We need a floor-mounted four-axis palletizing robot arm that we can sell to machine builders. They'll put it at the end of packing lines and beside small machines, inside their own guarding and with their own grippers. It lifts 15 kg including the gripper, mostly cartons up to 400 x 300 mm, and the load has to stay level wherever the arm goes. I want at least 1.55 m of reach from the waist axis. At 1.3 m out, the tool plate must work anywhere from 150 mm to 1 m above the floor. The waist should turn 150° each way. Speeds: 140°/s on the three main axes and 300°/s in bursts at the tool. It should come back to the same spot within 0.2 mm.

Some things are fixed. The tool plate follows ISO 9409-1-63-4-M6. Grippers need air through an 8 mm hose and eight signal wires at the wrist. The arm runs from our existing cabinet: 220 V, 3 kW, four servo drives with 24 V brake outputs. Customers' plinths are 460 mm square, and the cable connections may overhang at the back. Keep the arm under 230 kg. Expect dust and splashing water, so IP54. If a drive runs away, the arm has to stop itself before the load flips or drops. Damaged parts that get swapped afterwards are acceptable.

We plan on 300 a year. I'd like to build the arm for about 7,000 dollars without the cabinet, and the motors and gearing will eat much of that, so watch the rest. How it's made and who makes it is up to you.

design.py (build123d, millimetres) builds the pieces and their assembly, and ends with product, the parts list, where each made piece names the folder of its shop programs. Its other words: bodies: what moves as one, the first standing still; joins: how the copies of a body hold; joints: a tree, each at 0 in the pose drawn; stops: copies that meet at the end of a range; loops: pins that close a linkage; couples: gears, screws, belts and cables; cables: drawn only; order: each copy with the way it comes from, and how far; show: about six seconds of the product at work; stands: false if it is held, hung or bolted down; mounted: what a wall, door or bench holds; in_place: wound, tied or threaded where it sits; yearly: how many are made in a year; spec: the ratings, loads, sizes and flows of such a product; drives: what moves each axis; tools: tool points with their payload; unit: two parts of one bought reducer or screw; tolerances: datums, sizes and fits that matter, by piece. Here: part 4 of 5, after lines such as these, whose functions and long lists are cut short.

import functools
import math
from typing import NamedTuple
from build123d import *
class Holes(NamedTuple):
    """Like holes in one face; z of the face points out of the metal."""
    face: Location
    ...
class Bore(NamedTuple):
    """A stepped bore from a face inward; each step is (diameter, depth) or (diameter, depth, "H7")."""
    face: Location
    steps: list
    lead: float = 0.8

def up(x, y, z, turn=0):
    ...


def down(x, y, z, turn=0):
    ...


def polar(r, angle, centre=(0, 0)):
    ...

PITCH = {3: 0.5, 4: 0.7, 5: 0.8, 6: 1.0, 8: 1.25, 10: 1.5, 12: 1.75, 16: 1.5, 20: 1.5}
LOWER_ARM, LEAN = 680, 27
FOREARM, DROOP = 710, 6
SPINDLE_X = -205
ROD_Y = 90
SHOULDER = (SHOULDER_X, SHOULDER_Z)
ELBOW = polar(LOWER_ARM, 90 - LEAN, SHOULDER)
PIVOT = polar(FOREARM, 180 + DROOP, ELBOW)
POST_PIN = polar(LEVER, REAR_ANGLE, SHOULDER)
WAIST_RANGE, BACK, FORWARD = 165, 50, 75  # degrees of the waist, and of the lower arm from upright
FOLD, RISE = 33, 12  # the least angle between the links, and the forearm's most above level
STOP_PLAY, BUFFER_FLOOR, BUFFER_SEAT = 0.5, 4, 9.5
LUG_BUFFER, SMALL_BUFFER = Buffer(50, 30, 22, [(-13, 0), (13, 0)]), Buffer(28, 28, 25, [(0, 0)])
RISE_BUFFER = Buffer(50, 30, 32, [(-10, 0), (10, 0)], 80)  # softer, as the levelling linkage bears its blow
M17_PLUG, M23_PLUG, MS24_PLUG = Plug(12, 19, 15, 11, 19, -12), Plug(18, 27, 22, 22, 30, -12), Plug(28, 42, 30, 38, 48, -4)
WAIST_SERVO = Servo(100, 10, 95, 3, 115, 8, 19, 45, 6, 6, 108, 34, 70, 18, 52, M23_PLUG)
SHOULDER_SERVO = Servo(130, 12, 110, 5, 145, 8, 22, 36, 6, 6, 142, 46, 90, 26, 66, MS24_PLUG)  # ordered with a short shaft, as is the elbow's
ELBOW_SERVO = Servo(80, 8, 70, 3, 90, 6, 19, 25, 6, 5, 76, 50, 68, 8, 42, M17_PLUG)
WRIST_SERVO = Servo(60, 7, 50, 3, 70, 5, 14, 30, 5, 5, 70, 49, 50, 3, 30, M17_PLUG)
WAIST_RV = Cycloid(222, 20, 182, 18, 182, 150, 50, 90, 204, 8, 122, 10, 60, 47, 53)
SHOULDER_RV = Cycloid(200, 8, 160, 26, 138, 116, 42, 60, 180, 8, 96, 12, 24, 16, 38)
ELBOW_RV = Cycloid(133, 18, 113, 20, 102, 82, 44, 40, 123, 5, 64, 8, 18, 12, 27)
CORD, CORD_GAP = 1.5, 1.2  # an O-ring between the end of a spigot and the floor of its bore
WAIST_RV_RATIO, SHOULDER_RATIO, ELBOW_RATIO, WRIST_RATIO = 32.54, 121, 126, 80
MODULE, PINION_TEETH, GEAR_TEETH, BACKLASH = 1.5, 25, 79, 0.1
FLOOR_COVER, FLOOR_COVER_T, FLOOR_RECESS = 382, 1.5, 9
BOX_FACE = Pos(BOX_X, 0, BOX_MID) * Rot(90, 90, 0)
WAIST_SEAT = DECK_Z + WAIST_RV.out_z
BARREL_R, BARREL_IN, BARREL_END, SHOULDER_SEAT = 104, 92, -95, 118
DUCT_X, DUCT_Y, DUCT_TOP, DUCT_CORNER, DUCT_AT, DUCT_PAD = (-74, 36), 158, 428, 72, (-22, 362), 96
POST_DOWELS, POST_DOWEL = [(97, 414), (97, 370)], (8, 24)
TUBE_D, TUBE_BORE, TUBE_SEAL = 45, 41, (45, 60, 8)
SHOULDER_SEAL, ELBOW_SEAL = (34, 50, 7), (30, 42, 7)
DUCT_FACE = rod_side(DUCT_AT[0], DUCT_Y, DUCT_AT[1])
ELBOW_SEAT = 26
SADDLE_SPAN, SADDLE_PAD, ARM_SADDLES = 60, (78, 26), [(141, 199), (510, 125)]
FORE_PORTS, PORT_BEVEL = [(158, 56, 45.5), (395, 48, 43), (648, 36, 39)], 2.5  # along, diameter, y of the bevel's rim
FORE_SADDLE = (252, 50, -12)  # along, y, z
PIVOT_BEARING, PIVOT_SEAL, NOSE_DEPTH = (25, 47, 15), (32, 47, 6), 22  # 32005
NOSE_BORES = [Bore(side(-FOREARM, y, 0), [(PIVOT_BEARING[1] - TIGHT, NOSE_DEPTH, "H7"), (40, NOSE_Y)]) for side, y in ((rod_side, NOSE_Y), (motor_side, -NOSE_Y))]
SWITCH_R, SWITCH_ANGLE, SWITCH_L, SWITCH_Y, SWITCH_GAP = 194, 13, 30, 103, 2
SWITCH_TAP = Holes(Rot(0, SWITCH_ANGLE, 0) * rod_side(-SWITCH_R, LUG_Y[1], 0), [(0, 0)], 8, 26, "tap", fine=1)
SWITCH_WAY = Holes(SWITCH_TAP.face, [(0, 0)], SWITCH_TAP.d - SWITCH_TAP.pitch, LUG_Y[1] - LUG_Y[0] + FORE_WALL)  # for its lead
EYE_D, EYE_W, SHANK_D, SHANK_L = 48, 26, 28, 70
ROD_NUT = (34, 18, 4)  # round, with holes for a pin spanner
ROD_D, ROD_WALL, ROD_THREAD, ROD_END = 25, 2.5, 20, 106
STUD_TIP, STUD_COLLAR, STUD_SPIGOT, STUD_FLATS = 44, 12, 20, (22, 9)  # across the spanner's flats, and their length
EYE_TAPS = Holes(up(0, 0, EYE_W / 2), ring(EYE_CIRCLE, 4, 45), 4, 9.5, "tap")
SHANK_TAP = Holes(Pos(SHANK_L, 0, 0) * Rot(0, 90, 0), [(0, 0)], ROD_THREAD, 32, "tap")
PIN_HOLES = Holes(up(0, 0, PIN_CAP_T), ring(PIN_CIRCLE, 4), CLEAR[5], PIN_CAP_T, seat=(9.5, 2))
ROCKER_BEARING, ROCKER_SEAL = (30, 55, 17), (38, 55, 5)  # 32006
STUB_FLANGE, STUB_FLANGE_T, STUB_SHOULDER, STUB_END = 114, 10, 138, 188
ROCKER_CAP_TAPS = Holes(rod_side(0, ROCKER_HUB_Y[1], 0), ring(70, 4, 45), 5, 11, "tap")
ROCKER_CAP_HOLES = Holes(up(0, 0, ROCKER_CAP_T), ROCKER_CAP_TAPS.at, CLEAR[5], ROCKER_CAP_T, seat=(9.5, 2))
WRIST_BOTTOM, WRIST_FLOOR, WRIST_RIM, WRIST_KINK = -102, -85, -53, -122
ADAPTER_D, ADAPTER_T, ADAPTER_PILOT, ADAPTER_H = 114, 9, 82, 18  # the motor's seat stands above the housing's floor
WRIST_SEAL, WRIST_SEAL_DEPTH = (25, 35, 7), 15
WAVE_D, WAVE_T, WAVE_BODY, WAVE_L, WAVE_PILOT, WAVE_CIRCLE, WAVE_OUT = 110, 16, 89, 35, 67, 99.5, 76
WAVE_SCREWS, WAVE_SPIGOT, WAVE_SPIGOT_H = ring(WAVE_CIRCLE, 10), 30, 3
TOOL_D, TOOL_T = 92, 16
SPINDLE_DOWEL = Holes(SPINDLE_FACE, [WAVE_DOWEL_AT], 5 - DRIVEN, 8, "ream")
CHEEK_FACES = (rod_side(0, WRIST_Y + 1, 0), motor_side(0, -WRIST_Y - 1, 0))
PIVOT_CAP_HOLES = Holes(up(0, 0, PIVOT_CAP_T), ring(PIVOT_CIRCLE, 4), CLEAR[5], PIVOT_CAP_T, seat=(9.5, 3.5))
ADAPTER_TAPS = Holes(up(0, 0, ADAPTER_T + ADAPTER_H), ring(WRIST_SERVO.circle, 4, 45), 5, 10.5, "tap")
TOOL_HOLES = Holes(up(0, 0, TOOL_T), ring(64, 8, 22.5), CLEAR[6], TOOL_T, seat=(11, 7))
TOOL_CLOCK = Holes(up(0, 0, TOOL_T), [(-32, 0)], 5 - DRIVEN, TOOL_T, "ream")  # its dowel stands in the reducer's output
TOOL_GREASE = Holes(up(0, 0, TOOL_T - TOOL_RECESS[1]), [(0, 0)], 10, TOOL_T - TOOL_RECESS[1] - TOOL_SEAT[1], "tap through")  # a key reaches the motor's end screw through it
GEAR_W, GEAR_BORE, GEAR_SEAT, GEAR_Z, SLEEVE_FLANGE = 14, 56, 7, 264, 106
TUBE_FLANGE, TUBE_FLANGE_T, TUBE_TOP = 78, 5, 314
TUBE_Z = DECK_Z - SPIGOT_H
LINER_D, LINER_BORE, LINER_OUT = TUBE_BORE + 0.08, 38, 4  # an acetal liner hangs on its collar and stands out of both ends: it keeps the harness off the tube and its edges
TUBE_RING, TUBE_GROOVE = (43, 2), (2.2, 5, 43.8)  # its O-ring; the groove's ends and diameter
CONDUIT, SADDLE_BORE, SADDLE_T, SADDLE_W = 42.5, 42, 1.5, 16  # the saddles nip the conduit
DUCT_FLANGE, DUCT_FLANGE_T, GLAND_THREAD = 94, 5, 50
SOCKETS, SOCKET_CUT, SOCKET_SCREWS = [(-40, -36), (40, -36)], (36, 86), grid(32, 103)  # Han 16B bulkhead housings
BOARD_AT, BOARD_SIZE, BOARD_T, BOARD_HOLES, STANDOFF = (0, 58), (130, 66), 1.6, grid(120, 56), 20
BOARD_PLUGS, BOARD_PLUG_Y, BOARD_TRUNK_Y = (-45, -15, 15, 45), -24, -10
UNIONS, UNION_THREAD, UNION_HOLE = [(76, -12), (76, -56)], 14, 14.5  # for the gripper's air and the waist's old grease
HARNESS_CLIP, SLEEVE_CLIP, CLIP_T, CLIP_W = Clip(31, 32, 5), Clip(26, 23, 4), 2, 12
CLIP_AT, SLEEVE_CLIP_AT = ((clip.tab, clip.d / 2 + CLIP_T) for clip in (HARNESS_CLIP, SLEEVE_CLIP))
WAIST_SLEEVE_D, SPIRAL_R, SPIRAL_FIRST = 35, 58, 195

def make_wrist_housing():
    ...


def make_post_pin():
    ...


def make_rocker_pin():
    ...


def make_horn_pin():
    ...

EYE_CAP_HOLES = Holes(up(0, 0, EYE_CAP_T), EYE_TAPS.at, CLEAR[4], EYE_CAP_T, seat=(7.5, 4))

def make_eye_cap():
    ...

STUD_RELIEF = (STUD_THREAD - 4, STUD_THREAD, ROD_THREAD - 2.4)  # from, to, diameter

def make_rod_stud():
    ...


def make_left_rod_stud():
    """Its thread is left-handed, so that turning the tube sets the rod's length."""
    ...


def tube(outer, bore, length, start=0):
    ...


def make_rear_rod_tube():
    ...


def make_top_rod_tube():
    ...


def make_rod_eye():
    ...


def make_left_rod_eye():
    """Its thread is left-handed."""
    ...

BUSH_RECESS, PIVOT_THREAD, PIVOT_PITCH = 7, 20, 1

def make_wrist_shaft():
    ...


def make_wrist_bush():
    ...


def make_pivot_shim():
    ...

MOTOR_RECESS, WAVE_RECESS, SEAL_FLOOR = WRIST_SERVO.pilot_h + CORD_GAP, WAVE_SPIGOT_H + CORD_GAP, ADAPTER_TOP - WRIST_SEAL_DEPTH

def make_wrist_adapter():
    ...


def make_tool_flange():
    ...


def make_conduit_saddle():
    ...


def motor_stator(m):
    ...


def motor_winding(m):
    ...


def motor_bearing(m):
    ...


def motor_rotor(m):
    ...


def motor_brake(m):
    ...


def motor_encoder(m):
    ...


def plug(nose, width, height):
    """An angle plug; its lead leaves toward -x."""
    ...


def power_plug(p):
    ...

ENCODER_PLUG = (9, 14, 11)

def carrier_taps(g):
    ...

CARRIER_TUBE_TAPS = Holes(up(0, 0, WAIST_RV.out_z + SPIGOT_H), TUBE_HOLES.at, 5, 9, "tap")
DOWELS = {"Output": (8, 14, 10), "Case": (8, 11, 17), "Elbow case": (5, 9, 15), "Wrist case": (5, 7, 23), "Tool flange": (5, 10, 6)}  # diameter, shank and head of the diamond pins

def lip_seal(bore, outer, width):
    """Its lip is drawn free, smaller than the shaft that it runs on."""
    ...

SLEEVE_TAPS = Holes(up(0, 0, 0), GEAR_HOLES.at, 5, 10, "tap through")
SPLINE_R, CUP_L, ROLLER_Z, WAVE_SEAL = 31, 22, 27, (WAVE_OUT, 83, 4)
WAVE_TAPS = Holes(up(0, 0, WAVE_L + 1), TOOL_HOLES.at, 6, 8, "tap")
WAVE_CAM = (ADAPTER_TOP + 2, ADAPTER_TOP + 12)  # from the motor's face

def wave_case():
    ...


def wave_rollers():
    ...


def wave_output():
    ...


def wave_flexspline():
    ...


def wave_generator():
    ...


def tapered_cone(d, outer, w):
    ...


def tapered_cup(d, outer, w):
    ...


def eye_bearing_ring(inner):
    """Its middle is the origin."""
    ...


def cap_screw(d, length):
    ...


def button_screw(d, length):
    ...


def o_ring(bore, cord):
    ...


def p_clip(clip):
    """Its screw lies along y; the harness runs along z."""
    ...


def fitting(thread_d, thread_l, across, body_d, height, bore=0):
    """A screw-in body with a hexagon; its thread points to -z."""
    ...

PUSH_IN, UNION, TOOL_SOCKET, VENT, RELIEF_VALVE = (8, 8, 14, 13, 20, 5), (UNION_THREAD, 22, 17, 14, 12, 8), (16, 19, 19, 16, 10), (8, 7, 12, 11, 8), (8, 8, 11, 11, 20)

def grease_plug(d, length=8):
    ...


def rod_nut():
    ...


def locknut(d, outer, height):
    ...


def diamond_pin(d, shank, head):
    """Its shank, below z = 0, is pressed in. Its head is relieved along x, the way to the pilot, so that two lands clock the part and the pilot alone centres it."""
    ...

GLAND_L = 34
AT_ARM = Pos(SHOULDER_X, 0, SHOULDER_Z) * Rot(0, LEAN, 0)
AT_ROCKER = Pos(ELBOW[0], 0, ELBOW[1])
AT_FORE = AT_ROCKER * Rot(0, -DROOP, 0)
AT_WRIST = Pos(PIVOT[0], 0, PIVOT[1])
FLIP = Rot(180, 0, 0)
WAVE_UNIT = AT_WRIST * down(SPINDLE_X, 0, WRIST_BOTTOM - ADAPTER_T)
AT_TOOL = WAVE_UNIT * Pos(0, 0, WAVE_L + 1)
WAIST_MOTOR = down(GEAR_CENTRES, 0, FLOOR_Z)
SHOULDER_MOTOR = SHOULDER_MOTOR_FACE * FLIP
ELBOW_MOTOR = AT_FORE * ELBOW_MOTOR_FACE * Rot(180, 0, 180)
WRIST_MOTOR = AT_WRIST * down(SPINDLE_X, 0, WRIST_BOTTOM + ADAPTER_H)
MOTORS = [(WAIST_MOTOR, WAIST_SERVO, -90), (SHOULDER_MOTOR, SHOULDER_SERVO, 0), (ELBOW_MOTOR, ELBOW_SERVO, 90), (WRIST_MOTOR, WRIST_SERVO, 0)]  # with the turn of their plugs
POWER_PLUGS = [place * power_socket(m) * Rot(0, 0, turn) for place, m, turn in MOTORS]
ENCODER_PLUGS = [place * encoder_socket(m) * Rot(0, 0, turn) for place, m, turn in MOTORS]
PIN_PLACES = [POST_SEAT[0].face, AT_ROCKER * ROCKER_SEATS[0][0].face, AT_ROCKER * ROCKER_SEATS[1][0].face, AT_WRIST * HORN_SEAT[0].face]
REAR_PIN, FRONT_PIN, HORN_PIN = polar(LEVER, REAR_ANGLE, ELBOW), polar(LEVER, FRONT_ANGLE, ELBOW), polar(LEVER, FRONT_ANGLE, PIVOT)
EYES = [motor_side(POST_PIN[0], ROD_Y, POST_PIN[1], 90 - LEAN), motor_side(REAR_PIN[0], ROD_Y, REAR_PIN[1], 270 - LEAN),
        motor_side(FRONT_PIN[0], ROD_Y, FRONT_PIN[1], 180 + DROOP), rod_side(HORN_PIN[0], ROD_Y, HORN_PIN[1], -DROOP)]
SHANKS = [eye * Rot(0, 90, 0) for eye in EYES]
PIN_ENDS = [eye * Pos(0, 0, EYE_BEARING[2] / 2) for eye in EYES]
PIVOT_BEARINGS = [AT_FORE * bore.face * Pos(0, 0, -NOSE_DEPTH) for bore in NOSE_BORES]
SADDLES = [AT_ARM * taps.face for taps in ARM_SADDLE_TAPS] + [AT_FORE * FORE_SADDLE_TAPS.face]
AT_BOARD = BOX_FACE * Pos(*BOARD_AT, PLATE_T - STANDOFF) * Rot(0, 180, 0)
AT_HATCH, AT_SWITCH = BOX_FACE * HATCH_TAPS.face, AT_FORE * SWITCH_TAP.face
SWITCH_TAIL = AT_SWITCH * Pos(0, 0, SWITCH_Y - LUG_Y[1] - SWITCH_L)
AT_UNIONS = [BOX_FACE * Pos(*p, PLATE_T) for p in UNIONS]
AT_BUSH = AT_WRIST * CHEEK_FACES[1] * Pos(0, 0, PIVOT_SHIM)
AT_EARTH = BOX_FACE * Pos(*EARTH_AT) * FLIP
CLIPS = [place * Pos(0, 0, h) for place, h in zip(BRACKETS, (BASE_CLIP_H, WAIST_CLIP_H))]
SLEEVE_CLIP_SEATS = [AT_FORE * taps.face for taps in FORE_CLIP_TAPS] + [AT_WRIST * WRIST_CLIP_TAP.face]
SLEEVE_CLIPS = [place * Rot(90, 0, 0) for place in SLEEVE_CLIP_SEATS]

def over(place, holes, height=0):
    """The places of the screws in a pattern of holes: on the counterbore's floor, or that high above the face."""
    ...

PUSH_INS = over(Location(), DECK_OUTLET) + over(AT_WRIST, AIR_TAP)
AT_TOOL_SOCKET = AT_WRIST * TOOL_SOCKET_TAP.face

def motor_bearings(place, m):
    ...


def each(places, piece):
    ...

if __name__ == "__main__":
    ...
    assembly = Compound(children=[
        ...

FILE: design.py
        *each(over(AT_ROCKER * ROCKER_CAP_TAPS.face, ROCKER_CAP_HOLES), cap_screw(5, 12)),  # Rocker cap screw

        *each(PIVOT_BEARINGS, tapered_cone(*PIVOT_BEARING)),  # Pivot bearing cone
        *each(PIVOT_BEARINGS, tapered_cup(*PIVOT_BEARING)),  # Pivot bearing cup
        *each([AT_FORE * bore.face * FLIP for bore in NOSE_BORES], lip_seal(*PIVOT_SEAL)),  # Pivot seal
        AT_WRIST * make_wrist_housing(),  # Wrist housing-1
        AT_WRIST * CHEEK_FACES[0] * make_wrist_shaft(),  # Wrist shaft-1
        AT_WRIST * CHEEK_FACES[1] * make_pivot_shim(),  # Pivot shim-1
        AT_BUSH * make_wrist_bush(),  # Wrist bush-1
        *each(over(AT_WRIST * CHEEK_FACES[0], PIVOT_CAP_HOLES) + over(AT_BUSH, PIVOT_CAP_HOLES), cap_screw(5, 12)),  # Pivot screw with thread lock
        AT_WRIST * CHEEK_FACES[1] * Pos(0, 0, -BUSH_RECESS) * locknut(PIVOT_THREAD, 32, 6),  # Pivot locknut-1
        AT_WRIST * up(SPINDLE_X, 0, WRIST_BOTTOM - ADAPTER_T) * make_wrist_adapter(),  # Wrist adapter-1
        WRIST_MOTOR * Pos(0, 0, WRIST_SEAL_DEPTH - WRIST_SEAL[2]) * lip_seal(*WRIST_SEAL),  # Wrist input seal-1
        WRIST_MOTOR * Pos(0, 0, MOTOR_RECESS - CORD_GAP / 2) * o_ring(WRIST_SERVO.pilot - 4, CORD),  # Wrist motor O-ring-1
        WAVE_UNIT * Pos(0, 0, CORD_GAP / 2 - WAVE_RECESS) * o_ring(WAVE_PILOT - 4, CORD),  # Wrist case O-ring-1
        WAVE_UNIT * wave_case(),  # Wrist circular spline-1
        WAVE_UNIT * Pos(0, 0, WAVE_L) * FLIP * lip_seal(*WAVE_SEAL),  # Wrist output seal-1
        WAVE_UNIT * wave_rollers(),  # Wrist crossed roller bearing-1
        WAVE_UNIT * wave_output(),  # Wrist reducer output-1
        WAVE_UNIT * wave_flexspline(),  # Wrist flexspline-1
        WRIST_MOTOR * wave_generator(),  # Wrist wave generator-1
        WRIST_MOTOR * Pos(0, 0, WAVE_CAM[1]) * cap_screw(5, 20),  # Wrist input screw with thread lock-1
        *each([WAVE_UNIT * Pos(*p, WAVE_T) for p in WAVE_SCREWS], cap_screw(5, 35)),  # Wrist case screw
        over(AT_WRIST, SPINDLE_DOWEL)[0] * Rot(0, 0, 90) * diamond_pin(*DOWELS["Wrist case"]),  # Wrist case dowel-1
        AT_TOOL_SOCKET * fitting(*TOOL_SOCKET),  # Tool socket-1
        WRIST_MOTOR * motor_stator(WRIST_SERVO),  # Wrist motor stator-1
        WRIST_MOTOR * motor_winding(WRIST_SERVO),  # Wrist motor winding-1
        *each(motor_bearings(WRIST_MOTOR, WRIST_SERVO), motor_bearing(WRIST_SERVO)),  # Wrist motor bearing
        WRIST_MOTOR * motor_brake(WRIST_SERVO),  # Wrist brake-1
        WRIST_MOTOR * motor_encoder(WRIST_SERVO),  # Wrist encoder-1
        WRIST_MOTOR * motor_rotor(WRIST_SERVO),  # Wrist motor rotor-1
        *each([WRIST_MOTOR * FLIP * Pos(*p, WRIST_SERVO.flange) for p in ADAPTER_TAPS.at], cap_screw(5, 16)),  # Wrist motor screw
        AT_TOOL * make_tool_flange(),  # Tool flange-1
        AT_TOOL * down(*TOOL_CLOCK.at[0], 0) * diamond_pin(*DOWELS["Tool flange"]),  # Tool flange dowel-1
        *each(over(AT_TOOL, TOOL_HOLES), cap_screw(6, 16)),  # Tool flange screw with thread lock
        AT_TOOL * Pos(0, 0, WAVE_SPIGOT_H + CORD_GAP / 2) * o_ring(WAVE_SPIGOT - 4, CORD),  # Tool flange O-ring-1
        over(AT_TOOL, TOOL_GREASE)[0] * grease_plug(10),  # Wrist grease plug-1

        SHANKS[0] * Pos(0, 0, ROD_END) * make_rear_rod_tube(),  # Rear rod tube-1
        SHANKS[2] * Pos(0, 0, ROD_END) * make_top_rod_tube(),  # Top rod tube-1
        *each([shank * Pos(0, 0, STUD_TIP) for shank in SHANKS[::2]], make_rod_stud()),  # Rod stud
        *each([shank * Pos(0, 0, SHANK_L) for shank in SHANKS[::2]], rod_nut()),  # Rod nut
        *each(EYES[::2], make_rod_eye()),  # Rod eye
        *each([shank * Pos(0, 0, STUD_TIP) for shank in SHANKS[1::2]], make_left_rod_stud()),  # Left rod stud
        *each([shank * Pos(0, 0, SHANK_L) for shank in SHANKS[1::2]], rod_nut()),  # Left rod nut
        *each(EYES[1::2], make_left_rod_eye()),  # Left rod eye
        *each(EYES, eye_bearing_ring(True)),  # Eye bearing inner ring
        *each(EYES, eye_bearing_ring(False)),  # Eye bearing outer ring
        *each([place * EYE_TAPS.face for place in EYES], make_eye_cap()),  # Eye cap
        *each([screw for place in EYES for screw in over(place * EYE_TAPS.face, EYE_CAP_HOLES)], cap_screw(4, 10)),  # Eye cap screw
        PIN_PLACES[0] * make_post_pin(),  # Post pin-1
        *each(PIN_PLACES[1:3], make_rocker_pin()),  # Rocker pin
        PIN_PLACES[3] * make_horn_pin(),  # Horn pin-1
        *each([screw for place in PIN_PLACES for screw in over(place, PIN_HOLES)], cap_screw(5, 12)),  # Pin flange screw with thread lock
        *each(PIN_ENDS, tube(21, 8.4, 4)),  # Pin washer
        *each([place * Pos(0, 0, 4) for place in PIN_ENDS], button_screw(8, 16)),  # Pin end screw with thread lock

        *each(SADDLES, make_conduit_saddle()),  # Conduit saddle
        *each([place * Pos(way * SADDLE_SPAN / 2, 0, SADDLE_T) for place in SADDLES for way in (-1, 1)], cap_screw(5, 8)),  # Saddle screw
        *each(SLEEVE_CLIPS, p_clip(SLEEVE_CLIP)),  # Sleeve clip
        *each([place * Pos(0, 0, CLIP_T) for place in SLEEVE_CLIP_SEATS], cap_screw(4, 10)),  # Sleeve clip screw with thread lock
        POWER_PLUGS[0] * power_plug(M23_PLUG),  # Waist power plug-1
        POWER_PLUGS[1] * power_plug(MS24_PLUG),  # Shoulder power plug-1
        *each(POWER_PLUGS[2:], power_plug(M17_PLUG)),  # Power plug
        *each(ENCODER_PLUGS, plug(*ENCODER_PLUG)),  # Encoder plug
    ])


# Harness

def at(place, x=0, y=0, z=0):
    return (place * Pos(x, y, z)).position


def way_of(place, x=0, y=0, z=0):
    return at(place, x, y, z) - at(place)


def run(points):
    """Points (body, place) or (body, place, direction); a missing direction follows the neighbours."""
    spots = [Vector(p[1]) for p in points]
    ways = [Vector(p[2]) if len(p) > 2 else (spots[min(k + 1, len(spots) - 1)] - spots[k] or Vector()).normalized() if not k else
            (spots[k] - spots[k - 1]).normalized() + ((spots[k + 1] - spots[k]).normalized() if k + 1 < len(spots) else Vector()) for k, p in enumerate(points)]
    return [(p[0], spot, way.normalized()) for p, spot, way in zip(points, spots, ways)]


def bent(body, r, *corners):
    """The way from the first corner to the last, without those two; each corner between them is a bend of radius r."""
    spots, out = [Vector(corner) for corner in corners], []
    for before, corner, after in zip(spots, spots[1:], spots[2:]):
        u, v = (corner - before).normalized(), (after - corner).normalized()
        reach = r * math.tan(math.radians(u.get_angle(v) / 2))
        out += [(body, spot, way) for spot, way in ((corner - u * reach, u), (corner + v * reach, v)) if not out or (spot - out[-1][1]).length > r / 8]
    return out


def beside(points, across, a, b):
    """The same way, shifted by a and b across it without twist."""
    out, last = [], points[0][2]
    u = (Vector(across) - last * last.dot(Vector(across))).normalized()
    for body, spot, way in points:
        u, last = u - (last + way) * (u.dot(way) / (1 + last.dot(way))), way
        out.append((body, spot + u * a + way.cross(u) * b, way))
    return out


def leading_to(points, across, a, b):
    """The same, with the shift given at the way's end."""
    return beside(points[::-1], across, a, b)[::-1]


def cable(d, finish, *parts, **more):
    points = run([p for part in parts for p in part])
    return {"d": d, "finish": finish, **more, "through": [[body, [round(v, 1) for v in spot], [round(v, 3) for v in way]] for body, spot, way in points]}


def into(body, k):
    """The end of the k-th lead at its angle plug: power and encoder by turns."""
    p = MOTORS[k // 2][1].plug
    place, reach, height = (ENCODER_PLUGS[k // 2], ENCODER_PLUG[1] / 2 + 2, ENCODER_PLUG[2] / 2) if k % 2 else (POWER_PLUGS[k // 2], p.reach, p.height)
    return [(body, at(place, -reach, 0, height), way_of(place, 1))]


def through_clip(body, k, way):
    return [(body, at(SLEEVE_CLIPS[k], *SLEEVE_CLIP_AT, way * z), way_of(SLEEVE_CLIPS[k], z=way)) for z in (-CLIP_W / 2, CLIP_W / 2)]


R = SADDLE_BORE / 2
CONDUIT_WAY = run([
    ("turntable", at(DUCT_FACE, z=DUCT_FLANGE_T + 8), (0, 1, 0)), ("turntable", at(DUCT_FACE, z=DUCT_FLANGE_T + GLAND_L), (0, 1, 0)), ("turntable", (-40, 262, 354)), ("turntable", (-135, 308, 385)),
    ("lower arm", (-210, 304, 476)), ("lower arm", (-184, 252, 562)), ("lower arm", at(SADDLES[0], z=R), way_of(AT_ARM, z=1)), ("lower arm", at(AT_ARM, 0, 207, 300)), ("lower arm", at(AT_ARM, 0, 171, 420)),
    ("lower arm", at(SADDLES[1], z=R), way_of(AT_ARM, z=1)), ("lower arm", (35, 152, 1020)), ("lower arm", (-35, 144, 1024)), ("forearm", (-125, 116, 974)), ("forearm", (-202, 94, 942)), ("forearm", (-268, 74, 962)),
    ("forearm", (-282, 70, 1024)), ("forearm", (-222, 71, 1066)), ("forearm", at(SADDLES[2], z=R), way_of(AT_FORE, 1)),
    ("forearm", at(AT_FORE, -206, FORE_SADDLE[1] + R, -9), way_of(AT_FORE, 1, 0, 0.15)), ("forearm", at(AT_FORE, 6 - FORE_PORTS[0][0], 28, 1), way_of(AT_FORE, 0.25, -1))])
ELBOW_SLEEVE = run([*through_clip("forearm", 0, -1), ("forearm", (15, -66, 1074), (-0.1, -0.1, -1)), *bent("forearm", 32, (15, -66, 1074), (2, -78, 972), (77, -86, 980), (77, -86, 1056)), ("forearm", (77, -86, 1056), (0, 0, 1))])
WRIST_SLEEVE = run([*through_clip("forearm", 1, 1), ("forearm", (-518, -56, 1122)), ("forearm", (-546, -46, 1150)), ("wrist", (-588, -35, 1132)), ("wrist", (-630, -30, 1086)),
                    *through_clip("wrist", 2, -1), ("wrist", (-706, -28, 1028))])

# Between its two clips the harness runs free, greased in a loose sleeve: down into the spiral, which rocks on its posts as the waist turns, and straight up the tube.
# The clips are closed at the sleeve's ends with the waist at zero. The spiral draws away from its posts as the connector plate comes 150 out
BASE_CLIP, WAIST_CLIP = (at(clip, *CLIP_AT, CLIP_W / 2) for clip in CLIPS)
SPIRAL_Z, SPIRAL_KNEE = FLOOR_RECESS + WAIST_SLEEVE_D / 2 + 0.5, polar(2 * SPIRAL_R, SPIRAL_FIRST)
SPIRAL = [(*corner, SPIRAL_Z) for corner in (polar(132, SPIRAL_FIRST + 90, SPIRAL_KNEE), SPIRAL_KNEE, (0, 0))]
BASE_LOOP = run([("base", at(CLIPS[0], *CLIP_AT, -CLIP_W / 2), (-1, 0, 0)), *bent("base", SPIRAL_R, BASE_CLIP, BASE_CLIP - (38, 0, 0), *SPIRAL, WAIST_CLIP),
                 ("base", (0, 0, TUBE_Z - TUBE_FLANGE_T - LINER_OUT), (0, 0, 1)), ("turntable", WAIST_CLIP, (0, 0, 1))])
WAIST_SLEEVE = [("base", BASE_CLIP - (1, 0, 0), (-1, 0, 0)), *BASE_LOOP[1:-1], ("turntable", WAIST_CLIP - (0, 0, CLIP_W + 1), (0, 0, 1))]

HOOD_TOP = WAIST_CLIP.Z + 43
HOOD_WAY = bent("turntable", 41, WAIST_CLIP, (0, 0, HOOD_TOP), (-47, 68, HOOD_TOP), (DUCT_AT[0], 74, DUCT_AT[1]), at(DUCT_FACE))
NOSE_WAY = bent("forearm", 33, *[at(AT_FORE, *p) for p in ((-500, 12, -5), (-646, 12, -5), (-641, -57.5, -5))], WRIST_SLEEVE[1][1])[:-1]

# The lines: by turns power and encoder of each motor, then the gripper's air and signals, and the rise switch; where each lies in clips, tube and conduit, and in its sleeve. The clips squeeze the bundle from 32 to 31.
POWER, SIGNAL = "black rubber", "dark green rubber"
LINES = [(12.5, POWER), (6.5, SIGNAL), (14, POWER), (6.5, SIGNAL), (9, POWER), (6.5, SIGNAL), (9, POWER), (6.5, SIGNAL), (8, "blue plastic"), (6, "grey rubber"), (3, "grey rubber")]
BUNDLE = [(4.5, -8.7), (12, -2.1), (-8.6, -2.6), (-4.4, -12), (5.4, 10.1), (11.6, 5.4), (-3.5, 11), (-10.4, 7.5), (5.5, 1.5), (-1.1, 3.9), (1.4, 14.5)]
STRANDS = {4: (3.5, 0), 5: (-4.5, 0), 6: (-4, -4), 7: (4, -4), 8: (4, 3.5), 9: (-3.5, 4)}
LINE_KINDS = [kind for area in (1.5, 2.5, 0.75, 0.75) for kind in (f"servo cable 4 x {area} mm2 with brake pair", "shielded encoder cable")] + ["air hose 8 x 5", "signal cable 8 x 0.25 mm2", "sensor cable 3 x 0.14 mm2"]
TWIST_RATING = 360  # degrees a metre, each way


def line(k, *parts):
    return cable(*LINES[k], *parts, bought=f"torsion-rated PUR robot {LINE_KINDS[k]}, +/-{TWIST_RATING} degrees a metre")


def from_base(k):
    """From its socket, union or plug on the board through the base's clip, in a slack loop, and up the waist tube to the turntable's clip."""
    power, encoder = at(BOX_FACE, SOCKETS[0][0], SOCKETS[0][1] + 16 * (k // 2) - 12, -15), at(AT_BOARD, BOARD_PLUGS[k // 2 % 4], BOARD_PLUG_Y, BOARD_T + 8)
    start = at(AT_UNIONS[0], z=-UNION[1]) if k == 8 else at(BOX_FACE, SOCKETS[1][0], SOCKETS[1][1] + 30 - 12 * (k - 9), -15) if k > 8 else encoder if k % 2 else power
    return [("base", start, (-1, 0, 0))] + leading_to(BASE_LOOP, (1, 0, 0), *BUNDLE[k])


def in_turntable(k, top, *corners):
    """On from the turntable's clip, up to that height and round the corners to its plug."""
    (body, end, way), = into("turntable", k)
    r = 3 * LINES[k][0]
    return from_base(k) + bent(body, r, (*BUNDLE[k], 0), (*BUNDLE[k], top), *corners, end - way * (r + 6), end) + [(body, end, way)]


def up_the_arm(k):
    return from_base(k) + beside(HOOD_WAY + CONDUIT_WAY, (1, 0, 0), *BUNDLE[k])


def to_elbow(k):
    return up_the_arm(k) + [("forearm", at(AT_FORE, -FORE_PORTS[0][0] - 4, -30, 18 + STRANDS[k][0]), way_of(AT_FORE, 0, -1, 0.1))] + beside(ELBOW_SLEEVE[1:], (0, 0, 1), *STRANDS[k])


def to_wrist(k):
    inside = [("forearm", at(AT_FORE, -215, -18, 0), way_of(AT_FORE, -1))] + NOSE_WAY + WRIST_SLEEVE[1:2]
    return up_the_arm(k) + leading_to(inside, (1, 0, 0), *STRANDS[k])[:-1] + beside(WRIST_SLEEVE[1:], (1, 0, 0), *STRANDS[k])


# The cabinet is left out. Its four drives give 0 to 220 V three-phase through the power socket, one contact a phase:
#   waist 1.8 kW, 10 A (30 A peak), 4 x 1.5 mm2, 40 A contacts, plug of 30 A; shoulder 2.5 kW, 13 A (40 A peak), 4 x 2.5 mm2, 40 A contacts, plug of 46 A;
#   elbow 750 W, 4.5 A (14 A peak) and wrist 400 W, 2.8 A (9 A peak), 4 x 0.75 mm2, 16 A contacts, plugs of 20 A.
#   Each power cable also holds the earth of its motor and link, and a pair for its brake: 24 V from the cabinet's brake relays, 0.8, 1, 0.5 and 0.3 A, on 10 A contacts.
# The signal socket brings 5 V, 0.6 A and four RS-485 pairs to the encoder board; a shielded cable runs from there to each encoder, with 3.6 V from the board's cells.
#   Each shield has its own pin, and the board takes it through its standoffs to the connector plate.
# The signal socket also brings the gripper 24 V, 1.5 A and six inputs and outputs of the cabinet, in 8 x 0.25 mm2; its air, to 8 bar, comes through a hose from the upper union. Both end in the wrist's floor.
# The drives watch each motor's current and temperature against overload, behind a breaker in the cabinet.
# The stop buttons on cabinet and pendant open two contactors: the drives lose power and the brakes fall in. Earth goes from the power socket to its stud.
# The rise switch has 24 V from the signal socket, in 3 x 0.14 mm2, and holds a relay of 20 mA in the cabinet whose contacts lie in the same chain; a broken lead stops the arm too.
cables = [
    line(0, in_turntable(0, 520, (-50, -62, 520), (-50, -62, 380), (60, -70, 380))),
    line(1, in_turntable(1, 509, (30, -40, 492), (114, -46, 462))),
    line(2, in_turntable(2, HOOD_TOP, (-62, 63, HOOD_TOP), (-52, 75, 332), (-130, 28, 332))),
    line(3, in_turntable(3, 504, (-50, -20, 504), (-70, -6, 428), (-168, -6, 439), (-168, -71, 439))),
    *[line(k, to_elbow(k), into("forearm", k)) for k in (4, 5)],
    line(6, to_wrist(6), [("wrist", (-726, -41, 992), (-0.35, 0, -1)), ("wrist", (-740, -15, 966), (-0.3, 1, 0))], into("wrist", 6)),
    line(7, to_wrist(7), into("wrist", 7)),
    line(8, to_wrist(8), [("wrist", at(PUSH_INS[1], z=PUSH_IN[4]), (0, 0, -1))]),
    line(9, to_wrist(9), [("wrist", at(AT_TOOL_SOCKET, z=TOOL_SOCKET[4]), (0, 0, -1))]),
    line(10, up_the_arm(10), [("forearm", at(AT_FORE, -166, 4, 24), way_of(AT_FORE, -0.7, 0, 1))], [("forearm", at(place, z=z), (0, 1, 0)) for place, z in ((AT_SWITCH, -SWITCH_WAY.depth - 6), (SWITCH_TAIL, 0))]),
    cable(8, "clear", [("base", at(PUSH_INS[0], z=PUSH_IN[4]), (0, 0, -1)), ("base", (-70, 75, 50)), ("base", (-66, 125, 40)), ("base", (40, 128, 45)), ("base", (150, 80, 70)),
                       ("base", at(AT_UNIONS[1], z=-UNION[1]), (1, 0, 0))]),  # old grease leaves the waist by it; it has the same slack as the harness
    cable(8, "grey rubber", [("base", at(BOX_FACE, *SOCKETS[1], -15), (-1, 0, 0)), ("base", (241, 20, 142), (0, -0.45, 1)), ("base", at(AT_BOARD, 0, BOARD_TRUNK_Y, BOARD_T + 8), (1, 0, 0))]),
    cable(4, "green rubber", [("base", at(BOX_FACE, SOCKETS[0][0], SOCKETS[0][1] - 36, -15), (-1, 0, 0)), ("base", (262, -56, 58), (0, -1, -0.3)), ("base", (275, -70, 54), (1, 0, -0.1)), ("base", (287.5, -56, 52.5), (0, 1, 0)),
                              ("base", at(AT_EARTH, -19, 0, 3.5), way_of(AT_EARTH, 1))]),
    cable(CONDUIT, "black plastic", CONDUIT_WAY),
    *[cable(SLEEVE_CLIP.d + 1, "#8d9ba3 plastic", sleeve) for sleeve in (ELBOW_SLEEVE, WRIST_SLEEVE)],
    *[cable(SLEEVE_CLIP.d + 3, "black plastic", [(body, spot + way * z, way) for z in ends]) for (body, spot, way), ends in ((ELBOW_SLEEVE[-1], (-22, -17)), (WRIST_SLEEVE[2], (-2, 3)))],  # a tie round each sleeve
    cable(WAIST_SLEEVE_D, "black plastic", WAIST_SLEEVE, bought="expandable braided polyamide sleeve"),
]


# Product

def copies(name, count):
    return [f"{name}-{k + 1}" for k in range(count)]


def one(*names):
    return [f"{name}-1" for name in names]


def made(name, material, finish, **more):
    return {name: {"folder": name.lower().replace(" ", "_"), "material": material, "finish": finish, **more}}


def screws(finish, **sizes):
    return {name.replace("_", " "): {"bought": f"ISO4762 {size}", "finish": finish} for name, size in sizes.items()}


def thread(male, d, start, end, pitch=None):
    return {"male": male, "d": d, "pitch": pitch or PITCH[d], "from": list(start), "to": list(end)}


def tapped(*patterns):
    return [thread(False, h.d, at(h.face, *p), at(h.face, *p, -h.depth)) for h in patterns for p in h.at]


def part(bought, grams, material="steel", finish="steel", **more):
    return {"bought": bought, "grams": grams, "material": material, "finish": finish, **more}


def servo(joint, m, name, grams, finish="aluminium"):
    return {f"{joint} motor stator": part(name, grams * 0.21, "aluminium", finish), f"{joint} motor winding": part(name, grams * 0.25, "copper", "copper"),
            f"{joint} motor bearing": part(name, grams * 0.015), f"{joint} brake": part(name, grams * 0.25, finish="black paint"), f"{joint} encoder": part(name, grams * 0.02, "PC", "black plastic"),
            f"{joint} motor rotor": part(name, grams * 0.24, threads=tapped(Holes(up(0, 0, m.shaft_l), [(0, 0)], m.end_screw, 16)))}


def cycloid(joint, g, name, grams, feed, feed_grams):
    return {f"{joint} reducer case": part(name, grams * 0.39, finish=YELLOW),
            f"{joint} reducer carrier": part(name, grams * 0.35, threads=tapped(carrier_taps(g), *[CARRIER_TUBE_TAPS] if g is WAIST_RV else [])),
            f"{joint} reducer disc": part(name, grams * 0.07), f"{joint} reducer crankshaft": part(name, grams * 0.017), f"{joint} main bearing": part(name, grams * 0.03),
            f"{joint} output seal": part(name, 20, *NBR), f"{joint} O-ring": part(name, 2, *NBR),
            f"{joint} {feed}": part(name, feed_grams, threads=tapped(SLEEVE_TAPS) if g is WAIST_RV else [])}


def seal(size):
    return part("lip seal {} x {} x {} NBR".format(*size), 10, *NBR)


def cord_ring(bore, cord):
    return {"bought": f"ORING {bore:g}x{cord:g}"}


def bumper(b):
    grams = round(b.length * b.width * b.height * 0.0012)
    return part(f"polyurethane block buffer {b.length} x {b.width} x {b.height}, {b.shore} Shore A, with steel bushes for M5", grams, "TPU", "#d99a1e plastic")


def screw_in(bought, grams, sizes, pitch=None, material="brass CW617N", finish="nickel"):
    return part(bought, grams, material, finish, threads=[thread(True, sizes[0], (0, 0, 0), (0, 0, -sizes[1]), pitch)])


def motor_fixed(joint):
    return one(f"{joint} motor stator", f"{joint} motor winding", f"{joint} brake", f"{joint} encoder") + copies(f"{joint} motor bearing", 2)


def motor_unit(joint):
    return motor_fixed(joint) + one(f"{joint} motor rotor")


def case_parts(joint):
    return one(f"{joint} reducer case", f"{joint} output seal", f"{joint} O-ring") + copies(f"{joint} main bearing", 2)


def carrier_parts(joint):
    return one(f"{joint} reducer carrier") + copies(f"{joint} reducer disc", 2) + copies(f"{joint} reducer crankshaft", 3)


def some(name, k, count):
    """The k-th lot of count copies."""
    return [f"{name}-{k * count + i + 1}" for i in range(count)]


def rod_end(k, what):
    """The far end of each rod has the left-hand thread."""
    return f"{('Rod', 'Left rod')[k % 2]} {what}-{k // 2 + 1}"


def eye_parts(k):
    return [*(rod_end(k, what) for what in ("eye", "stud", "nut")), f"Eye cap-{k + 1}", f"Eye bearing outer ring-{k + 1}", *some("Eye cap screw", k, 4)]


def pin_parts(k):
    return [PINS[k], f"Pin washer-{k + 1}", f"Pin end screw with thread lock-{k + 1}", *some("Pin flange screw with thread lock", k, 4), f"Eye bearing inner ring-{k + 1}"]


def clip_parts(k):
    return [f"Harness clip-{k + 1}", f"Clip screw-{k + 1}", f"Clip nut-{k + 1}", *some("Bracket screw", k, 2)]


def plugs(k):
    return [(one("Waist power plug", "Shoulder power plug") + copies("Power plug", 2))[k], f"Encoder plug-{k + 1}"]


def sleeve_clip(k):
    return [f"Sleeve clip-{k + 1}", f"Sleeve clip screw with thread lock-{k + 1}"]


def buffer_screws(first, count):
    return [f"Buffer screw with thread lock-{first + k}" for k in range(count)]


def put(names, way, travel):
    return {"put": [names] if isinstance(names, str) else names, "from": [round(v, 4) for v in way], "travel": travel}


def group(name, first, *steps):
    return {"group": name, "steps": [{"put": [first] if isinstance(first, str) else first}, *steps]}


def rod(name, tube_copy, ends):
    steps = [put(rod_end(k, "stud"), way_of(SHANKS[k], z=-1), 30) for k in ends]
    for k in ends:
        out, side = way_of(SHANKS[k], z=-1), way_of(EYES[k], z=1)
        steps += [put(rod_end(k, "nut"), out, 50), put(rod_end(k, "eye"), out, 35),
                  put([f"Eye bearing outer ring-{k + 1}", f"Eye bearing inner ring-{k + 1}"], side, 25),
                  put(f"Eye cap-{k + 1}", side, 12), put(some("Eye cap screw", k, 4), side, 15)]
    return group(name, tube_copy, *steps)


def pin_in(k):
    out, side = way_of(PIN_PLACES[k], z=1), way_of(EYES[k], z=1)
    return [put(PINS[k], out, 95), put(some("Pin flange screw with thread lock", k, 4), out, 16), put(f"Pin washer-{k + 1}", side, 15), put(f"Pin end screw with thread lock-{k + 1}", side, 25)]


def clip_on(name, k):
    side = way_of(CLIPS[k], y=1)
    return group(name.lower(), f"{name}-1", put(f"Harness clip-{k + 1}", side, 10), put(f"Clip screw-{k + 1}", side, 18), put(f"Clip nut-{k + 1}", -side, 14))


def buffer_on(copy, seat, screw_copies):
    out = way_of(seat[0] * seat[1].face, z=1)
    return [put(copy, out, 8), put(screw_copies, out, 32)]


def hinge(name, on, moves, point, axis, **more):
    return {"name": name, "type": "hinge", "on": on, "moves": moves, "at": list(point), "axis": axis, **more}


def fits(*bores, position=0.1):
    """The H7 steps of these bores."""
    tops = [(bore, d, (bore.steps[k - 1][1] if k else 0) + 2) for bore in bores for k, (d, depth, *fit) in enumerate(bore.steps) if fit]
    return [{"at": [round(v, 3) for v in at(bore.face, z=-top)], "d": d, "size": "H7", "position": position, "ra": 1.6} for bore, d, top in tops]


def drawing(seat, pilot, *features):
    """Its datums are the seat and the pilot of the reducer or bearing that carries the piece."""
    return {"general": "ISO 2768-mK", "datums": [[round(v, 3) for v in seat], fits(pilot)[0]["at"]], "features": sum(features, [])}


def on_side(point, y=0):
    return [point[0], y, point[1]]


YELLOW, BLACK, NBR = "#f9a602 paint", "blackened steel", ("rubber NBR", "black rubber")
PINS = ["Post pin-1", "Rocker pin-1", "Rocker pin-2", "Horn pin-1"]
UP, DOWN, LEFT, RIGHT, AHEAD, BEHIND = (0, 0, 1), (0, 0, -1), (0, -1, 0), (0, 1, 0), (-1, 0, 0), (1, 0, 0)
WAVE = "strain wave reducer size 25, 80:1, with crossed roller output bearing"
HOLLOW_RV = "hollow cycloidal reducer RV-50C class, 32.54:1, with angular contact main bearings"
CENTRE_BALLS, EYE_JOINT = "deep groove ball bearing 6811, 55 x 72 x 9", "spherical plain bearing GE 17 UK-2RS, 17 x 30 x 14, PTFE-lined, sealed"
WAVE_PARTS = one("Wrist circular spline", "Wrist crossed roller bearing", "Wrist reducer output", "Wrist flexspline", "Wrist wave generator", "Wrist output seal")
ROCKER_ROLLERS, PIVOT_ROLLERS = "tapered roller bearing 32006, 30 x 55 x 17", "tapered roller bearing 32005, 25 x 47 x 15"
IN_LINE, WAVE_BORE = 0.02, Bore(down(0, 0, 0), [(WAVE_PILOT, WAVE_RECESS, "H7")])

product = {
    "name": "Four-axis palletizing robot arm",
    "yearly": 300,
    "pieces": {
        **made("Pedestal", "cast iron", YELLOW), **made("Turntable", "ductile iron", YELLOW), **made("Rod post", "ductile iron", YELLOW),
        **made("Lower arm", "ductile iron", YELLOW), **made("Forearm", "ductile iron", YELLOW),
        **made("Rocker", "aluminium A356", YELLOW), **made("Wrist housing", "aluminium A356", YELLOW),
        **made("Shoulder cover", "aluminium A356", YELLOW), **made("Waist lid", "aluminium A356", YELLOW),
        **made("Waist stop", "structural steel S355", YELLOW), **made("Floor cover", "galvanised steel DX51D", "zinc steel"), **made("Connector plate", "mild steel S235", "#3a2a1c paint"), **made("Encoder board", "FR4", "green"),
        **made("Cable tube", "steel C45", BLACK), **made("Conduit flange", "aluminium 6061-T6", YELLOW, threads=[thread(False, GLAND_THREAD, (0, 0, 0), (0, 0, DUCT_FLANGE_T), 1.5)]),
        **made("Centre gear", "case-hardening steel 16MnCr5", "steel"), **made("Waist pinion", "case-hardening steel 16MnCr5", "steel"),
        **made("Rocker stub", "alloy steel 42CrMo4", YELLOW), **made("Rocker spacer", "steel C45", "steel"), **made("Rocker cap", "aluminium 6061-T6", YELLOW),
        **made("Wrist shaft", "alloy steel 42CrMo4", YELLOW), **made("Wrist bush", "alloy steel 42CrMo4", YELLOW),
        **made("Wrist adapter", "aluminium 6061-T6", YELLOW), **made("Tool flange", "steel C45", BLACK),
        **made("Rear rod tube", "mild steel S235", YELLOW), **made("Top rod tube", "mild steel S235", YELLOW),
        **made("Rod stud", "structural steel S355", YELLOW, threads=[thread(True, ROD_THREAD, (0, 0, 0), (0, 0, STUD_RELIEF[0]))]),
        **made("Left rod stud", "structural steel S355", YELLOW, threads=[thread(True, ROD_THREAD, (0, 0, 0), (0, 0, STUD_RELIEF[0]))]),
        **made("Rod eye", "cast steel", YELLOW, threads=tapped(SHANK_TAP)), **made("Left rod eye", "cast steel", YELLOW, threads=tapped(SHANK_TAP)), **made("Eye cap", "aluminium 6061-T6", YELLOW),
        **made("Post pin", "alloy steel 42CrMo4", YELLOW), **made("Rocker pin", "alloy steel 42CrMo4", YELLOW), **made("Horn pin", "alloy steel 42CrMo4", YELLOW),
        **made("Conduit saddle", "stainless steel 304", "stainless steel"), **made("Pivot shim", "stainless steel 304", "stainless steel"),
        **made("Base harness bracket", "mild steel S235", "zinc steel"), **made("Waist harness bracket", "mild steel S235", "zinc steel"),
        **made("Shoulder stop ring", "alloy steel 42CrMo4", YELLOW), **made("Tube liner", "acetal (POM)", "white plastic"), **made("Harness guide", "acetal (POM)", "white plastic"),
        **made("Battery cover", "mild steel S235", "#3a2a1c paint"), **made("Battery gasket", "rubber EPDM", "black rubber"),
        **servo("Waist", WAIST_SERVO, "AC servo motor 1.8 kW, 5.7 N m, 3000 rpm, with 24 V brake 8 N m and 23-bit absolute encoder", 6000),
        **servo("Shoulder", SHOULDER_SERVO, "AC servo motor 2.5 kW, 8 N m, 3000 rpm, with 24 V brake 16 N m and 23-bit absolute encoder", 9500),
        **servo("Elbow", ELBOW_SERVO, "AC servo motor 750 W, 2.4 N m, 3000 rpm, with 24 V brake 4 N m and 23-bit absolute encoder", 2900, YELLOW),
        **servo("Wrist", WRIST_SERVO, "AC servo motor 400 W, 1.27 N m, 3000 rpm, with 24 V brake 1.5 N m and 23-bit absolute encoder", 1500),
        **cycloid("Waist", WAIST_RV, HOLLOW_RV, 10900, "input sleeve", 750), "Waist input bearing": part(HOLLOW_RV, 80),
        **cycloid("Shoulder", SHOULDER_RV, "cycloidal reducer RV-80N class, 121:1, with angular contact main bearings", 9100, "input gear", 190),
        **cycloid("Elbow", ELBOW_RV, "cycloidal reducer RV-25N class, 126:1, with angular contact main bearings", 3700, "input gear", 100),
        "Wrist circular spline": part(WAVE, 750, finish=YELLOW), "Wrist crossed roller bearing": part(WAVE, 25), "Wrist reducer output": part(WAVE, 450, threads=tapped(WAVE_TAPS)),
        "Wrist flexspline": part(WAVE, 60), "Wrist wave generator": part(WAVE, 200), "Wrist output seal": part(WAVE, 5, *NBR),
        "Rocker bearing cone": part(ROCKER_ROLLERS, 110), "Rocker bearing cup": part(ROCKER_ROLLERS, 60), "Pivot bearing cone": part(PIVOT_ROLLERS, 70), "Pivot bearing cup": part(PIVOT_ROLLERS, 40),
        "Eye bearing inner ring": part(EYE_JOINT, 19), "Eye bearing outer ring": part(EYE_JOINT, 19), "Centre bearing inner ring": part(CENTRE_BALLS, 38), "Centre bearing outer ring": part(CENTRE_BALLS, 45),
        "Tube seal": seal(TUBE_SEAL), "Shoulder input seal": seal(SHOULDER_SEAL), "Elbow input seal": seal(ELBOW_SEAL), "Rocker seal": seal(ROCKER_SEAL), "Pivot seal": seal(PIVOT_SEAL), "Wrist input seal": seal(WRIST_SEAL),
        "Rocker circlip": part("internal circlip DIN 472, 55 x 2", 9, "spring steel", BLACK, flexible=True),
        "Rise switch": part("inductive proximity switch M8 x 1, 4 mm on all metals, normally closed, 24 V 100 mA, IP67, with lead", 10, "stainless steel 304", "stainless steel",
                            threads=[thread(True, SWITCH_TAP.d, (0, 0, 0), (0, 0, SWITCH_L), SWITCH_TAP.pitch)]),
        "Switch nut": {"bought": "ISO4035 M8x1"},
        "Rocker locknut": part("slotted locknut KM6, M30 x 1.5, set with thread lock", 45, threads=[thread(False, ROCKER_BEARING[0], (0, 0, 0), (0, 0, 7), 1.5)]),
        "Pivot locknut": part("slotted locknut KM4, M20 x 1, set with thread lock", 20, finish=YELLOW, threads=[thread(False, PIVOT_THREAD, (0, 0, 0), (0, 0, 6), PIVOT_PITCH)]),
        "Rod nut": part("round nut with pin holes in its side, M20 x 1.5", 80, finish=YELLOW, threads=[thread(False, ROD_THREAD, (0, 0, 0), (0, 0, ROD_NUT[1]))]),
        "Left rod nut": part("round nut with pin holes in its side, M20 x 1.5, left-hand", 80, finish=YELLOW, threads=[thread(False, ROD_THREAD, (0, 0, 0), (0, 0, ROD_NUT[1]))]),
        "Waist buffer": bumper(SMALL_BUFFER), "Lug buffer": bumper(LUG_BUFFER), "Rise buffer": bumper(RISE_BUFFER),
        "Push-in fitting": screw_in("push-in fitting M8 for tube 8", 14, PUSH_IN), "Bulkhead union": screw_in("push-in bulkhead union M14 x 1 for tube 8, with blanking plug", 30, UNION, 1),
        "Bulkhead nut": part("thin nut M14 x 1", 4, "brass CW617N", "nickel", threads=[thread(False, UNION_THREAD, (0, 0, 0), (0, 0, 4), 1)]),
        "Tool socket": screw_in("keyed M12 panel socket, 8 pins, 30 V 2 A, IP67, thread M16 x 1.5", 25, TOOL_SOCKET), "Vent": screw_in("membrane vent M8, IP67", 3, VENT, None, "PA6", "black plastic"),
        "Grease relief valve": screw_in("grease relief valve M8, 0.3 bar", 14, RELIEF_VALVE, None, "steel", BLACK),
        "Tube O-ring": cord_ring(*TUBE_RING), "Waist motor O-ring": cord_ring(WAIST_SERVO.pilot - 4, CORD), "Hub O-ring": cord_ring(SHOULDER_RV.spigot - 4, CORD),
        "Head O-ring": cord_ring(ELBOW_RV.spigot - 4, CORD), "Tool flange O-ring": cord_ring(WAVE_SPIGOT - 4, CORD),
        "Wrist motor O-ring": cord_ring(WRIST_SERVO.pilot - 4, CORD), "Wrist case O-ring": cord_ring(WAVE_PILOT - 4, CORD),
        **{name: part(f"rubber-lined P-clip DIN 3016, {clip.d} x {CLIP_W}", grams, finish=finish) for name, clip, grams, finish in (("Harness clip", HARNESS_CLIP, 16, "steel"), ("Sleeve clip", SLEEVE_CLIP, 12, "black rubber"))},
        "Clip nut": {"bought": "ISO7040 M5"},
        "Earth terminal": part("crimp ring terminal DIN 46234, 6 mm2, M6", 2, "copper", "tin"), "Plate lock washer": part("toothed lock washer DIN 6798 A, 5.3 x 10 x 0.6", 0.25),
        "Eye bolt": part("lifting eye bolt DIN 580 M10", 110, finish=YELLOW, threads=[thread(True, 10, (0, 0, 0), (0, 0, -17))]),
        "Conduit gland": part("corrugated conduit fitting M50 x 1.5 with seven-hole sealing insert, IP66", 60, "PA6", "black plastic", threads=[thread(True, GLAND_THREAD, (0, 0, 0), (0, 0, -DUCT_FLANGE_T - 4), 1.5)]),
        "Power socket": part("heavy-duty connector, bulkhead housing size 16B, modular: 2 x 3 contacts 690 V 40 A, 6 contacts 500 V 16 A, 12 contacts 250 V 10 A", 290, "aluminium", "grey paint"),
        "Signal socket": part("heavy-duty connector, bulkhead housing size 16B with 40-pin insert, 250 V 10 A", 240, "aluminium", "grey paint"),
        "Waist power plug": part("keyed angle plug M23 for servo power and brake, 6 pins, 630 V 30 A", 130, "zinc", "nickel"),
        "Shoulder power plug": part("keyed angle plug MS3108 24-10 for servo power and brake, 7 pins, 500 V 46 A", 190, "aluminium", "dark green paint"),
        "Power plug": part("keyed angle plug M17 for servo power and brake, 6 pins, 630 V 20 A", 35, "PA6", "black plastic"), "Encoder plug": part("keyed angle plug for encoder, 7 pins", 8, "PA6", "black plastic"),
        "Earth stud": {"bought": "STUD M6x16"}, "Earth lock washer": part("toothed lock washer DIN 6798 A, 6.4 x 11 x 0.7", 0.4), "Earth nut": {"bought": "ISO4032 M6"}, "Standoff": {"bought": f"STANDOFF M3x{STANDOFF}"},
        "Grease plug": {"bought": "ISO4026 M8x8"}, "Blanking plug": {"bought": "ISO4026 M8x8"}, "Wrist grease plug": {"bought": "ISO4026 M10x8"},  # set with thread sealant
        "Guide screw with thread sealant": {"bought": "ISO4026 M8x25"},
        **{f"{name} dowel": part(f"hardened diamond locating pin {d}, shank {shank}, head {head}", round(d * d * (shank + head) / 200)) for name, (d, shank, head) in DOWELS.items()},
        "Post dowel": part("hardened dowel pin ISO 8734, {} x {}".format(*POST_DOWEL), 9),
        "Pinion washer": part("large washer ISO 7094, 6.6 x 22 x 2", 5), "Pin washer": part("heavy washer DIN 7349, 8.4 x 21 x 4", 9, finish=YELLOW),
        "Pin end screw with thread lock": {"bought": "ISO7380 M8x16", "finish": YELLOW},
        # Cap screws are of class 12.9, and tightened to torque.
        **screws(BLACK, Stop_screw="M12x35", Battery_cover_screw="M4x10", Plate_screw="M5x10", Socket_screw="M4x10", Board_screw="M3x8", Bracket_screw="M4x8", Clip_screw="M5x14", Tube_screw="M5x12", Deck_screw="M10x35", Waist_case_screw="M8x35", Gear_screw_with_thread_lock="M5x16",
                 Pinion_screw_with_thread_lock="M6x16", Waist_motor_screw_with_thread_sealant="M8x20", Shoulder_motor_screw="M8x25", Shoulder_input_screw_with_thread_lock="M6x35", Shoulder_case_screw="M8x25",
                 Elbow_input_screw_with_thread_lock="M5x35", Elbow_case_screw="M5x30", Head_screw="M8x30", Elbow_motor_screw="M6x20", Wrist_input_screw_with_thread_lock="M5x20", Wrist_motor_screw="M5x16",
                 Tool_flange_screw_with_thread_lock="M6x16", Saddle_screw="M5x8", Floor_screw_with_thread_lock="M5x8", Buffer_screw_with_thread_lock="M5x10", Sleeve_clip_screw_with_thread_lock="M4x10"),
        **screws(YELLOW, Lid_screw="M5x16", Conduit_flange_screw="M5x12", Post_screw="M8x35", Cover_screw="M5x16", Hub_screw="M12x50", Stub_screw_with_thread_lock="M6x16", Rocker_cap_screw="M5x12",
                 Pivot_screw_with_thread_lock="M5x12", Wrist_case_screw="M5x35", Eye_cap_screw="M4x10", Pin_flange_screw_with_thread_lock="M5x12"),
    },
    "bodies": {
        "base": one("Pedestal") + carrier_parts("Waist"),
        "turntable": one("Turntable", "Tube seal", "Waist lid", "Conduit flange", "Conduit gland", "Eye bolt", "Rod post", "Shoulder input seal", "Shoulder cover", "Shoulder stop ring", "Waist motor O-ring", "Waist harness bracket",
                         "Centre bearing outer ring")
        + case_parts("Waist") + case_parts("Shoulder") + motor_fixed("Waist") + motor_fixed("Shoulder") + plugs(0) + plugs(1) + pin_parts(0) + clip_parts(1)
        + copies("Waist case screw", 12) + copies("Grease plug", 3) + copies("Waist motor screw with thread sealant", 4) + copies("Lid screw", 6) + copies("Conduit flange screw", 4) + copies("Post screw", 4)
        + copies("Post dowel", 2) + copies("Shoulder motor screw", 4) + copies("Cover screw", 4) + copies("Shoulder case screw", 12) + copies("Case dowel", 2) + copies("Blanking plug", 10)[4:],
        "lower arm": one("Lower arm", "Hub O-ring", "Head O-ring", "Rocker stub", "Rocker locknut", "Grease relief valve") + copies("Output dowel", 3)[1:] + carrier_parts("Shoulder") + carrier_parts("Elbow")
        + copies("Hub screw", 9) + copies("Head screw", 9) + copies("Stub screw with thread lock", 6) + copies("Rocker bearing cone", 2) + copies("Conduit saddle", 2) + copies("Saddle screw", 4)
        + copies("Lug buffer", 2) + buffer_screws(3, 4),
        "forearm": one("Forearm", "Elbow input seal", "Elbow case dowel", "Rise buffer", "Rise switch", "Switch nut") + ["Conduit saddle-3", "Lug buffer-3"] + copies("Grease plug", 5)[3:] + some("Saddle screw", 2, 2) + case_parts("Elbow") + motor_fixed("Elbow") + plugs(2)
        + copies("Elbow case screw", 12) + buffer_screws(7, 4) + sleeve_clip(0) + sleeve_clip(1) + copies("Elbow motor screw", 4) + copies("Pivot bearing cup", 2) + copies("Pivot seal", 2),
        "wrist": one("Wrist housing", "Wrist shaft", "Wrist bush", "Pivot shim", "Pivot locknut", "Wrist adapter", "Wrist circular spline", "Wrist crossed roller bearing") + motor_fixed("Wrist") + plugs(3) + pin_parts(3)
        + copies("Pivot bearing cone", 2) + copies("Pivot screw with thread lock", 8) + copies("Wrist case screw", 10) + copies("Wrist motor screw", 4)
        + one("Wrist case dowel", "Tool socket", "Wrist input seal", "Wrist output seal", "Wrist motor O-ring", "Wrist case O-ring") + ["Push-in fitting-2"] + sleeve_clip(2),
        "flange": one("Tool flange", "Tool flange dowel", "Tool flange O-ring", "Wrist grease plug", "Wrist reducer output", "Wrist flexspline") + copies("Tool flange screw with thread lock", 8),
        "rocker": one("Rocker", "Rocker circlip", "Rocker seal", "Rocker cap") + copies("Rocker spacer", 2) + copies("Rocker bearing cup", 2) + copies("Rocker cap screw", 4) + pin_parts(1) + pin_parts(2),
        "rear rod": one("Rear rod tube") + eye_parts(0) + eye_parts(1),
        "top rod": one("Top rod tube") + eye_parts(2) + eye_parts(3),
        "centre gear": one("Centre gear", "Waist input sleeve", "Centre bearing inner ring") + copies("Gear screw with thread lock", 6),
        "waist rotor": one("Waist motor rotor", "Waist pinion", "Pinion washer", "Pinion screw with thread lock"),
        "shoulder rotor": one("Shoulder motor rotor", "Shoulder input gear", "Shoulder input screw with thread lock"),
        "elbow rotor": one("Elbow motor rotor", "Elbow input gear", "Elbow input screw with thread lock"),
        "wrist rotor": one("Wrist motor rotor", "Wrist wave generator", "Wrist input screw with thread lock"),
    },

    "joins": [
        *[[rod_end(k, "stud"), ("Rear rod tube-1", "Top rod tube-1")[k // 2], "weld"] for k in range(4)],  # TIG, all round
        *[[name, "Connector plate-1", "press"] for name in copies("Standoff", 4) + one("Earth stud")],  # self-clinching
        *[[name, "Turntable-1", "press"] for name in one("Tube seal", "Shoulder input seal") + copies("Post dowel", 2) + copies("Case dowel", 2)],
        *[[name, seat, "press"] for name, seat in zip(copies("Output dowel", 3) + one("Wrist case dowel", "Tool flange dowel", "Centre bearing inner ring"),
                                                      one("Pedestal", "Lower arm", "Lower arm", "Wrist housing", "Tool flange", "Centre gear"))],
        *[[f"Eye bearing outer ring-{k + 1}", rod_end(k, "eye"), "press"] for k in range(4)],
        *[[name, "Forearm-1", "press"] for name in one("Elbow input seal", "Elbow case dowel") + copies("Pivot seal", 2) + copies("Pivot bearing cup", 2)],
        *[[name, "Rocker-1", "press"] for name in one("Rocker seal") + copies("Rocker bearing cup", 2)],
        ["Rocker circlip-1", "Rocker-1", "snap"], ["Wrist input seal-1", "Wrist adapter-1", "press"], ["Tube liner-1", "Cable tube-1", "press"],
        # The plugs are pushed in and latched by their rings
        *[[name, f"{joint} {seat}-1", "press"] for k, joint in enumerate(("Waist", "Shoulder", "Elbow", "Wrist")) for name, seat in zip(plugs(k), ("motor stator", "brake"))],
    ],
    # Shoulder and elbow limit each other: the controller keeps the forearm between RISE above level and straight down. Behind that limit the rise buffer strikes the rocker
    # and the rise switch opens the stop chain. The buffer alone halts the forearm short of the top parallelogram's dead centre, from the elbow's full speed with the full load.
    "joints": [
        hinge("waist", "base", "turntable", (0, 0, WAIST_SEAT), UP, range=[-WAIST_RANGE, WAIST_RANGE]),
        hinge("shoulder", "turntable", "lower arm", on_side(SHOULDER, SHOULDER_SEAT), LEFT, range=[LEAN - BACK, LEAN + FORWARD], after={"elbow": LEAN + DROOP + RISE - BACK}),
        hinge("elbow", "lower arm", "forearm", on_side(ELBOW, ELBOW_SEAT), RIGHT, range=[LEAN + DROOP + FOLD - 90, LEAN + DROOP + FORWARD + RISE], after={"shoulder": LEAN + FORWARD}),
        hinge("wrist pivot", "forearm", "wrist", on_side(PIVOT), RIGHT),
        hinge("flange", "wrist", "flange", at(WAVE_UNIT, z=ROLLER_Z), UP, range=[-360, 360]),
        hinge("rocker", "lower arm", "rocker", on_side(ELBOW, STUB_SHOULDER + ROCKER_BEARING[2]), RIGHT),
        hinge("rear rod", "turntable", "rear rod", on_side(POST_PIN, ROD_Y), RIGHT),
        hinge("top rod", "rocker", "top rod", on_side(FRONT_PIN, ROD_Y), RIGHT),
        hinge("centre gear", "turntable", "centre gear", (0, 0, GEAR_Z), UP),
        hinge("waist rotor", "turntable", "waist rotor", at(WAIST_MOTOR), UP),
        hinge("shoulder rotor", "turntable", "shoulder rotor", at(SHOULDER_MOTOR), LEFT),
        hinge("elbow rotor", "forearm", "elbow rotor", at(ELBOW_MOTOR), RIGHT),
        hinge("wrist rotor", "wrist", "wrist rotor", at(WRIST_MOTOR), UP),
    ],
    "loops": [{"between": ["rear rod", "rocker"], "at": on_side(REAR_PIN, ROD_Y), "axis": RIGHT}, {"between": ["top rod", "wrist"], "at": on_side(HORN_PIN, ROD_Y), "axis": RIGHT}],
    "stops": [{"joint": "elbow", "at": LEAN + DROOP + FORWARD + RISE + STOP_PLAY, "between": one("Rise buffer", "Rocker")}],
    "couples": [
        {"follows": "centre gear", "drive": "waist", "ratio": -WAIST_RV_RATIO, "between": one("Waist input sleeve", "Waist reducer carrier"), "unit": True},
        {"follows": "waist rotor", "drive": "centre gear", "ratio": -GEAR_TEETH / PINION_TEETH, "between": one("Waist pinion", "Centre gear")},
        {"follows": "shoulder rotor", "drive": "shoulder", "ratio": SHOULDER_RATIO, "between": one("Shoulder input gear", "Shoulder reducer carrier"), "unit": True},
        {"follows": "elbow rotor", "drive": "elbow", "ratio": -ELBOW_RATIO, "between": one("Elbow input gear", "Elbow reducer carrier"), "unit": True},
        {"follows": "wrist rotor", "drive": "flange", "ratio": -WRIST_RATIO, "between": one("Wrist wave generator", "Wrist flexspline"), "unit": True},
    ],
    # Rated: the motor's torque times the ratio at 80%, at the flange what the reducer bears; peak: what the reducer allows. Top speeds take 3000, 3330, 3260 and, briefly, 4400 rpm.
    # Within the controller's limits, weight and payload ask 650 N m of the shoulder and 215 of the elbow; with the gearing's friction the brakes hold nearly three times that.
    "drives": [
        {"joint": "waist", "by": one("Waist motor stator", "Waist motor rotor"), "rated": 460, "peak": 1225, "speed": 175, "brake": True},
        {"joint": "shoulder", "by": one("Shoulder motor stator", "Shoulder motor rotor"), "rated": 770, "peak": 1960, "speed": 165, "brake": True},
        {"joint": "elbow", "by": one("Elbow motor stator", "Elbow motor rotor"), "rated": 240, "peak": 612, "speed": 155, "brake": True},
        {"joint": "flange", "by": one("Wrist motor stator", "Wrist motor rotor"), "rated": 63, "peak": 137, "speed": 330, "brake": True},
    ],
    "tools": [{"on": "Tool flange-1", "at": list(at(AT_TOOL, z=TOOL_T)), "payload_kg": 15}],
    "cables": cables,
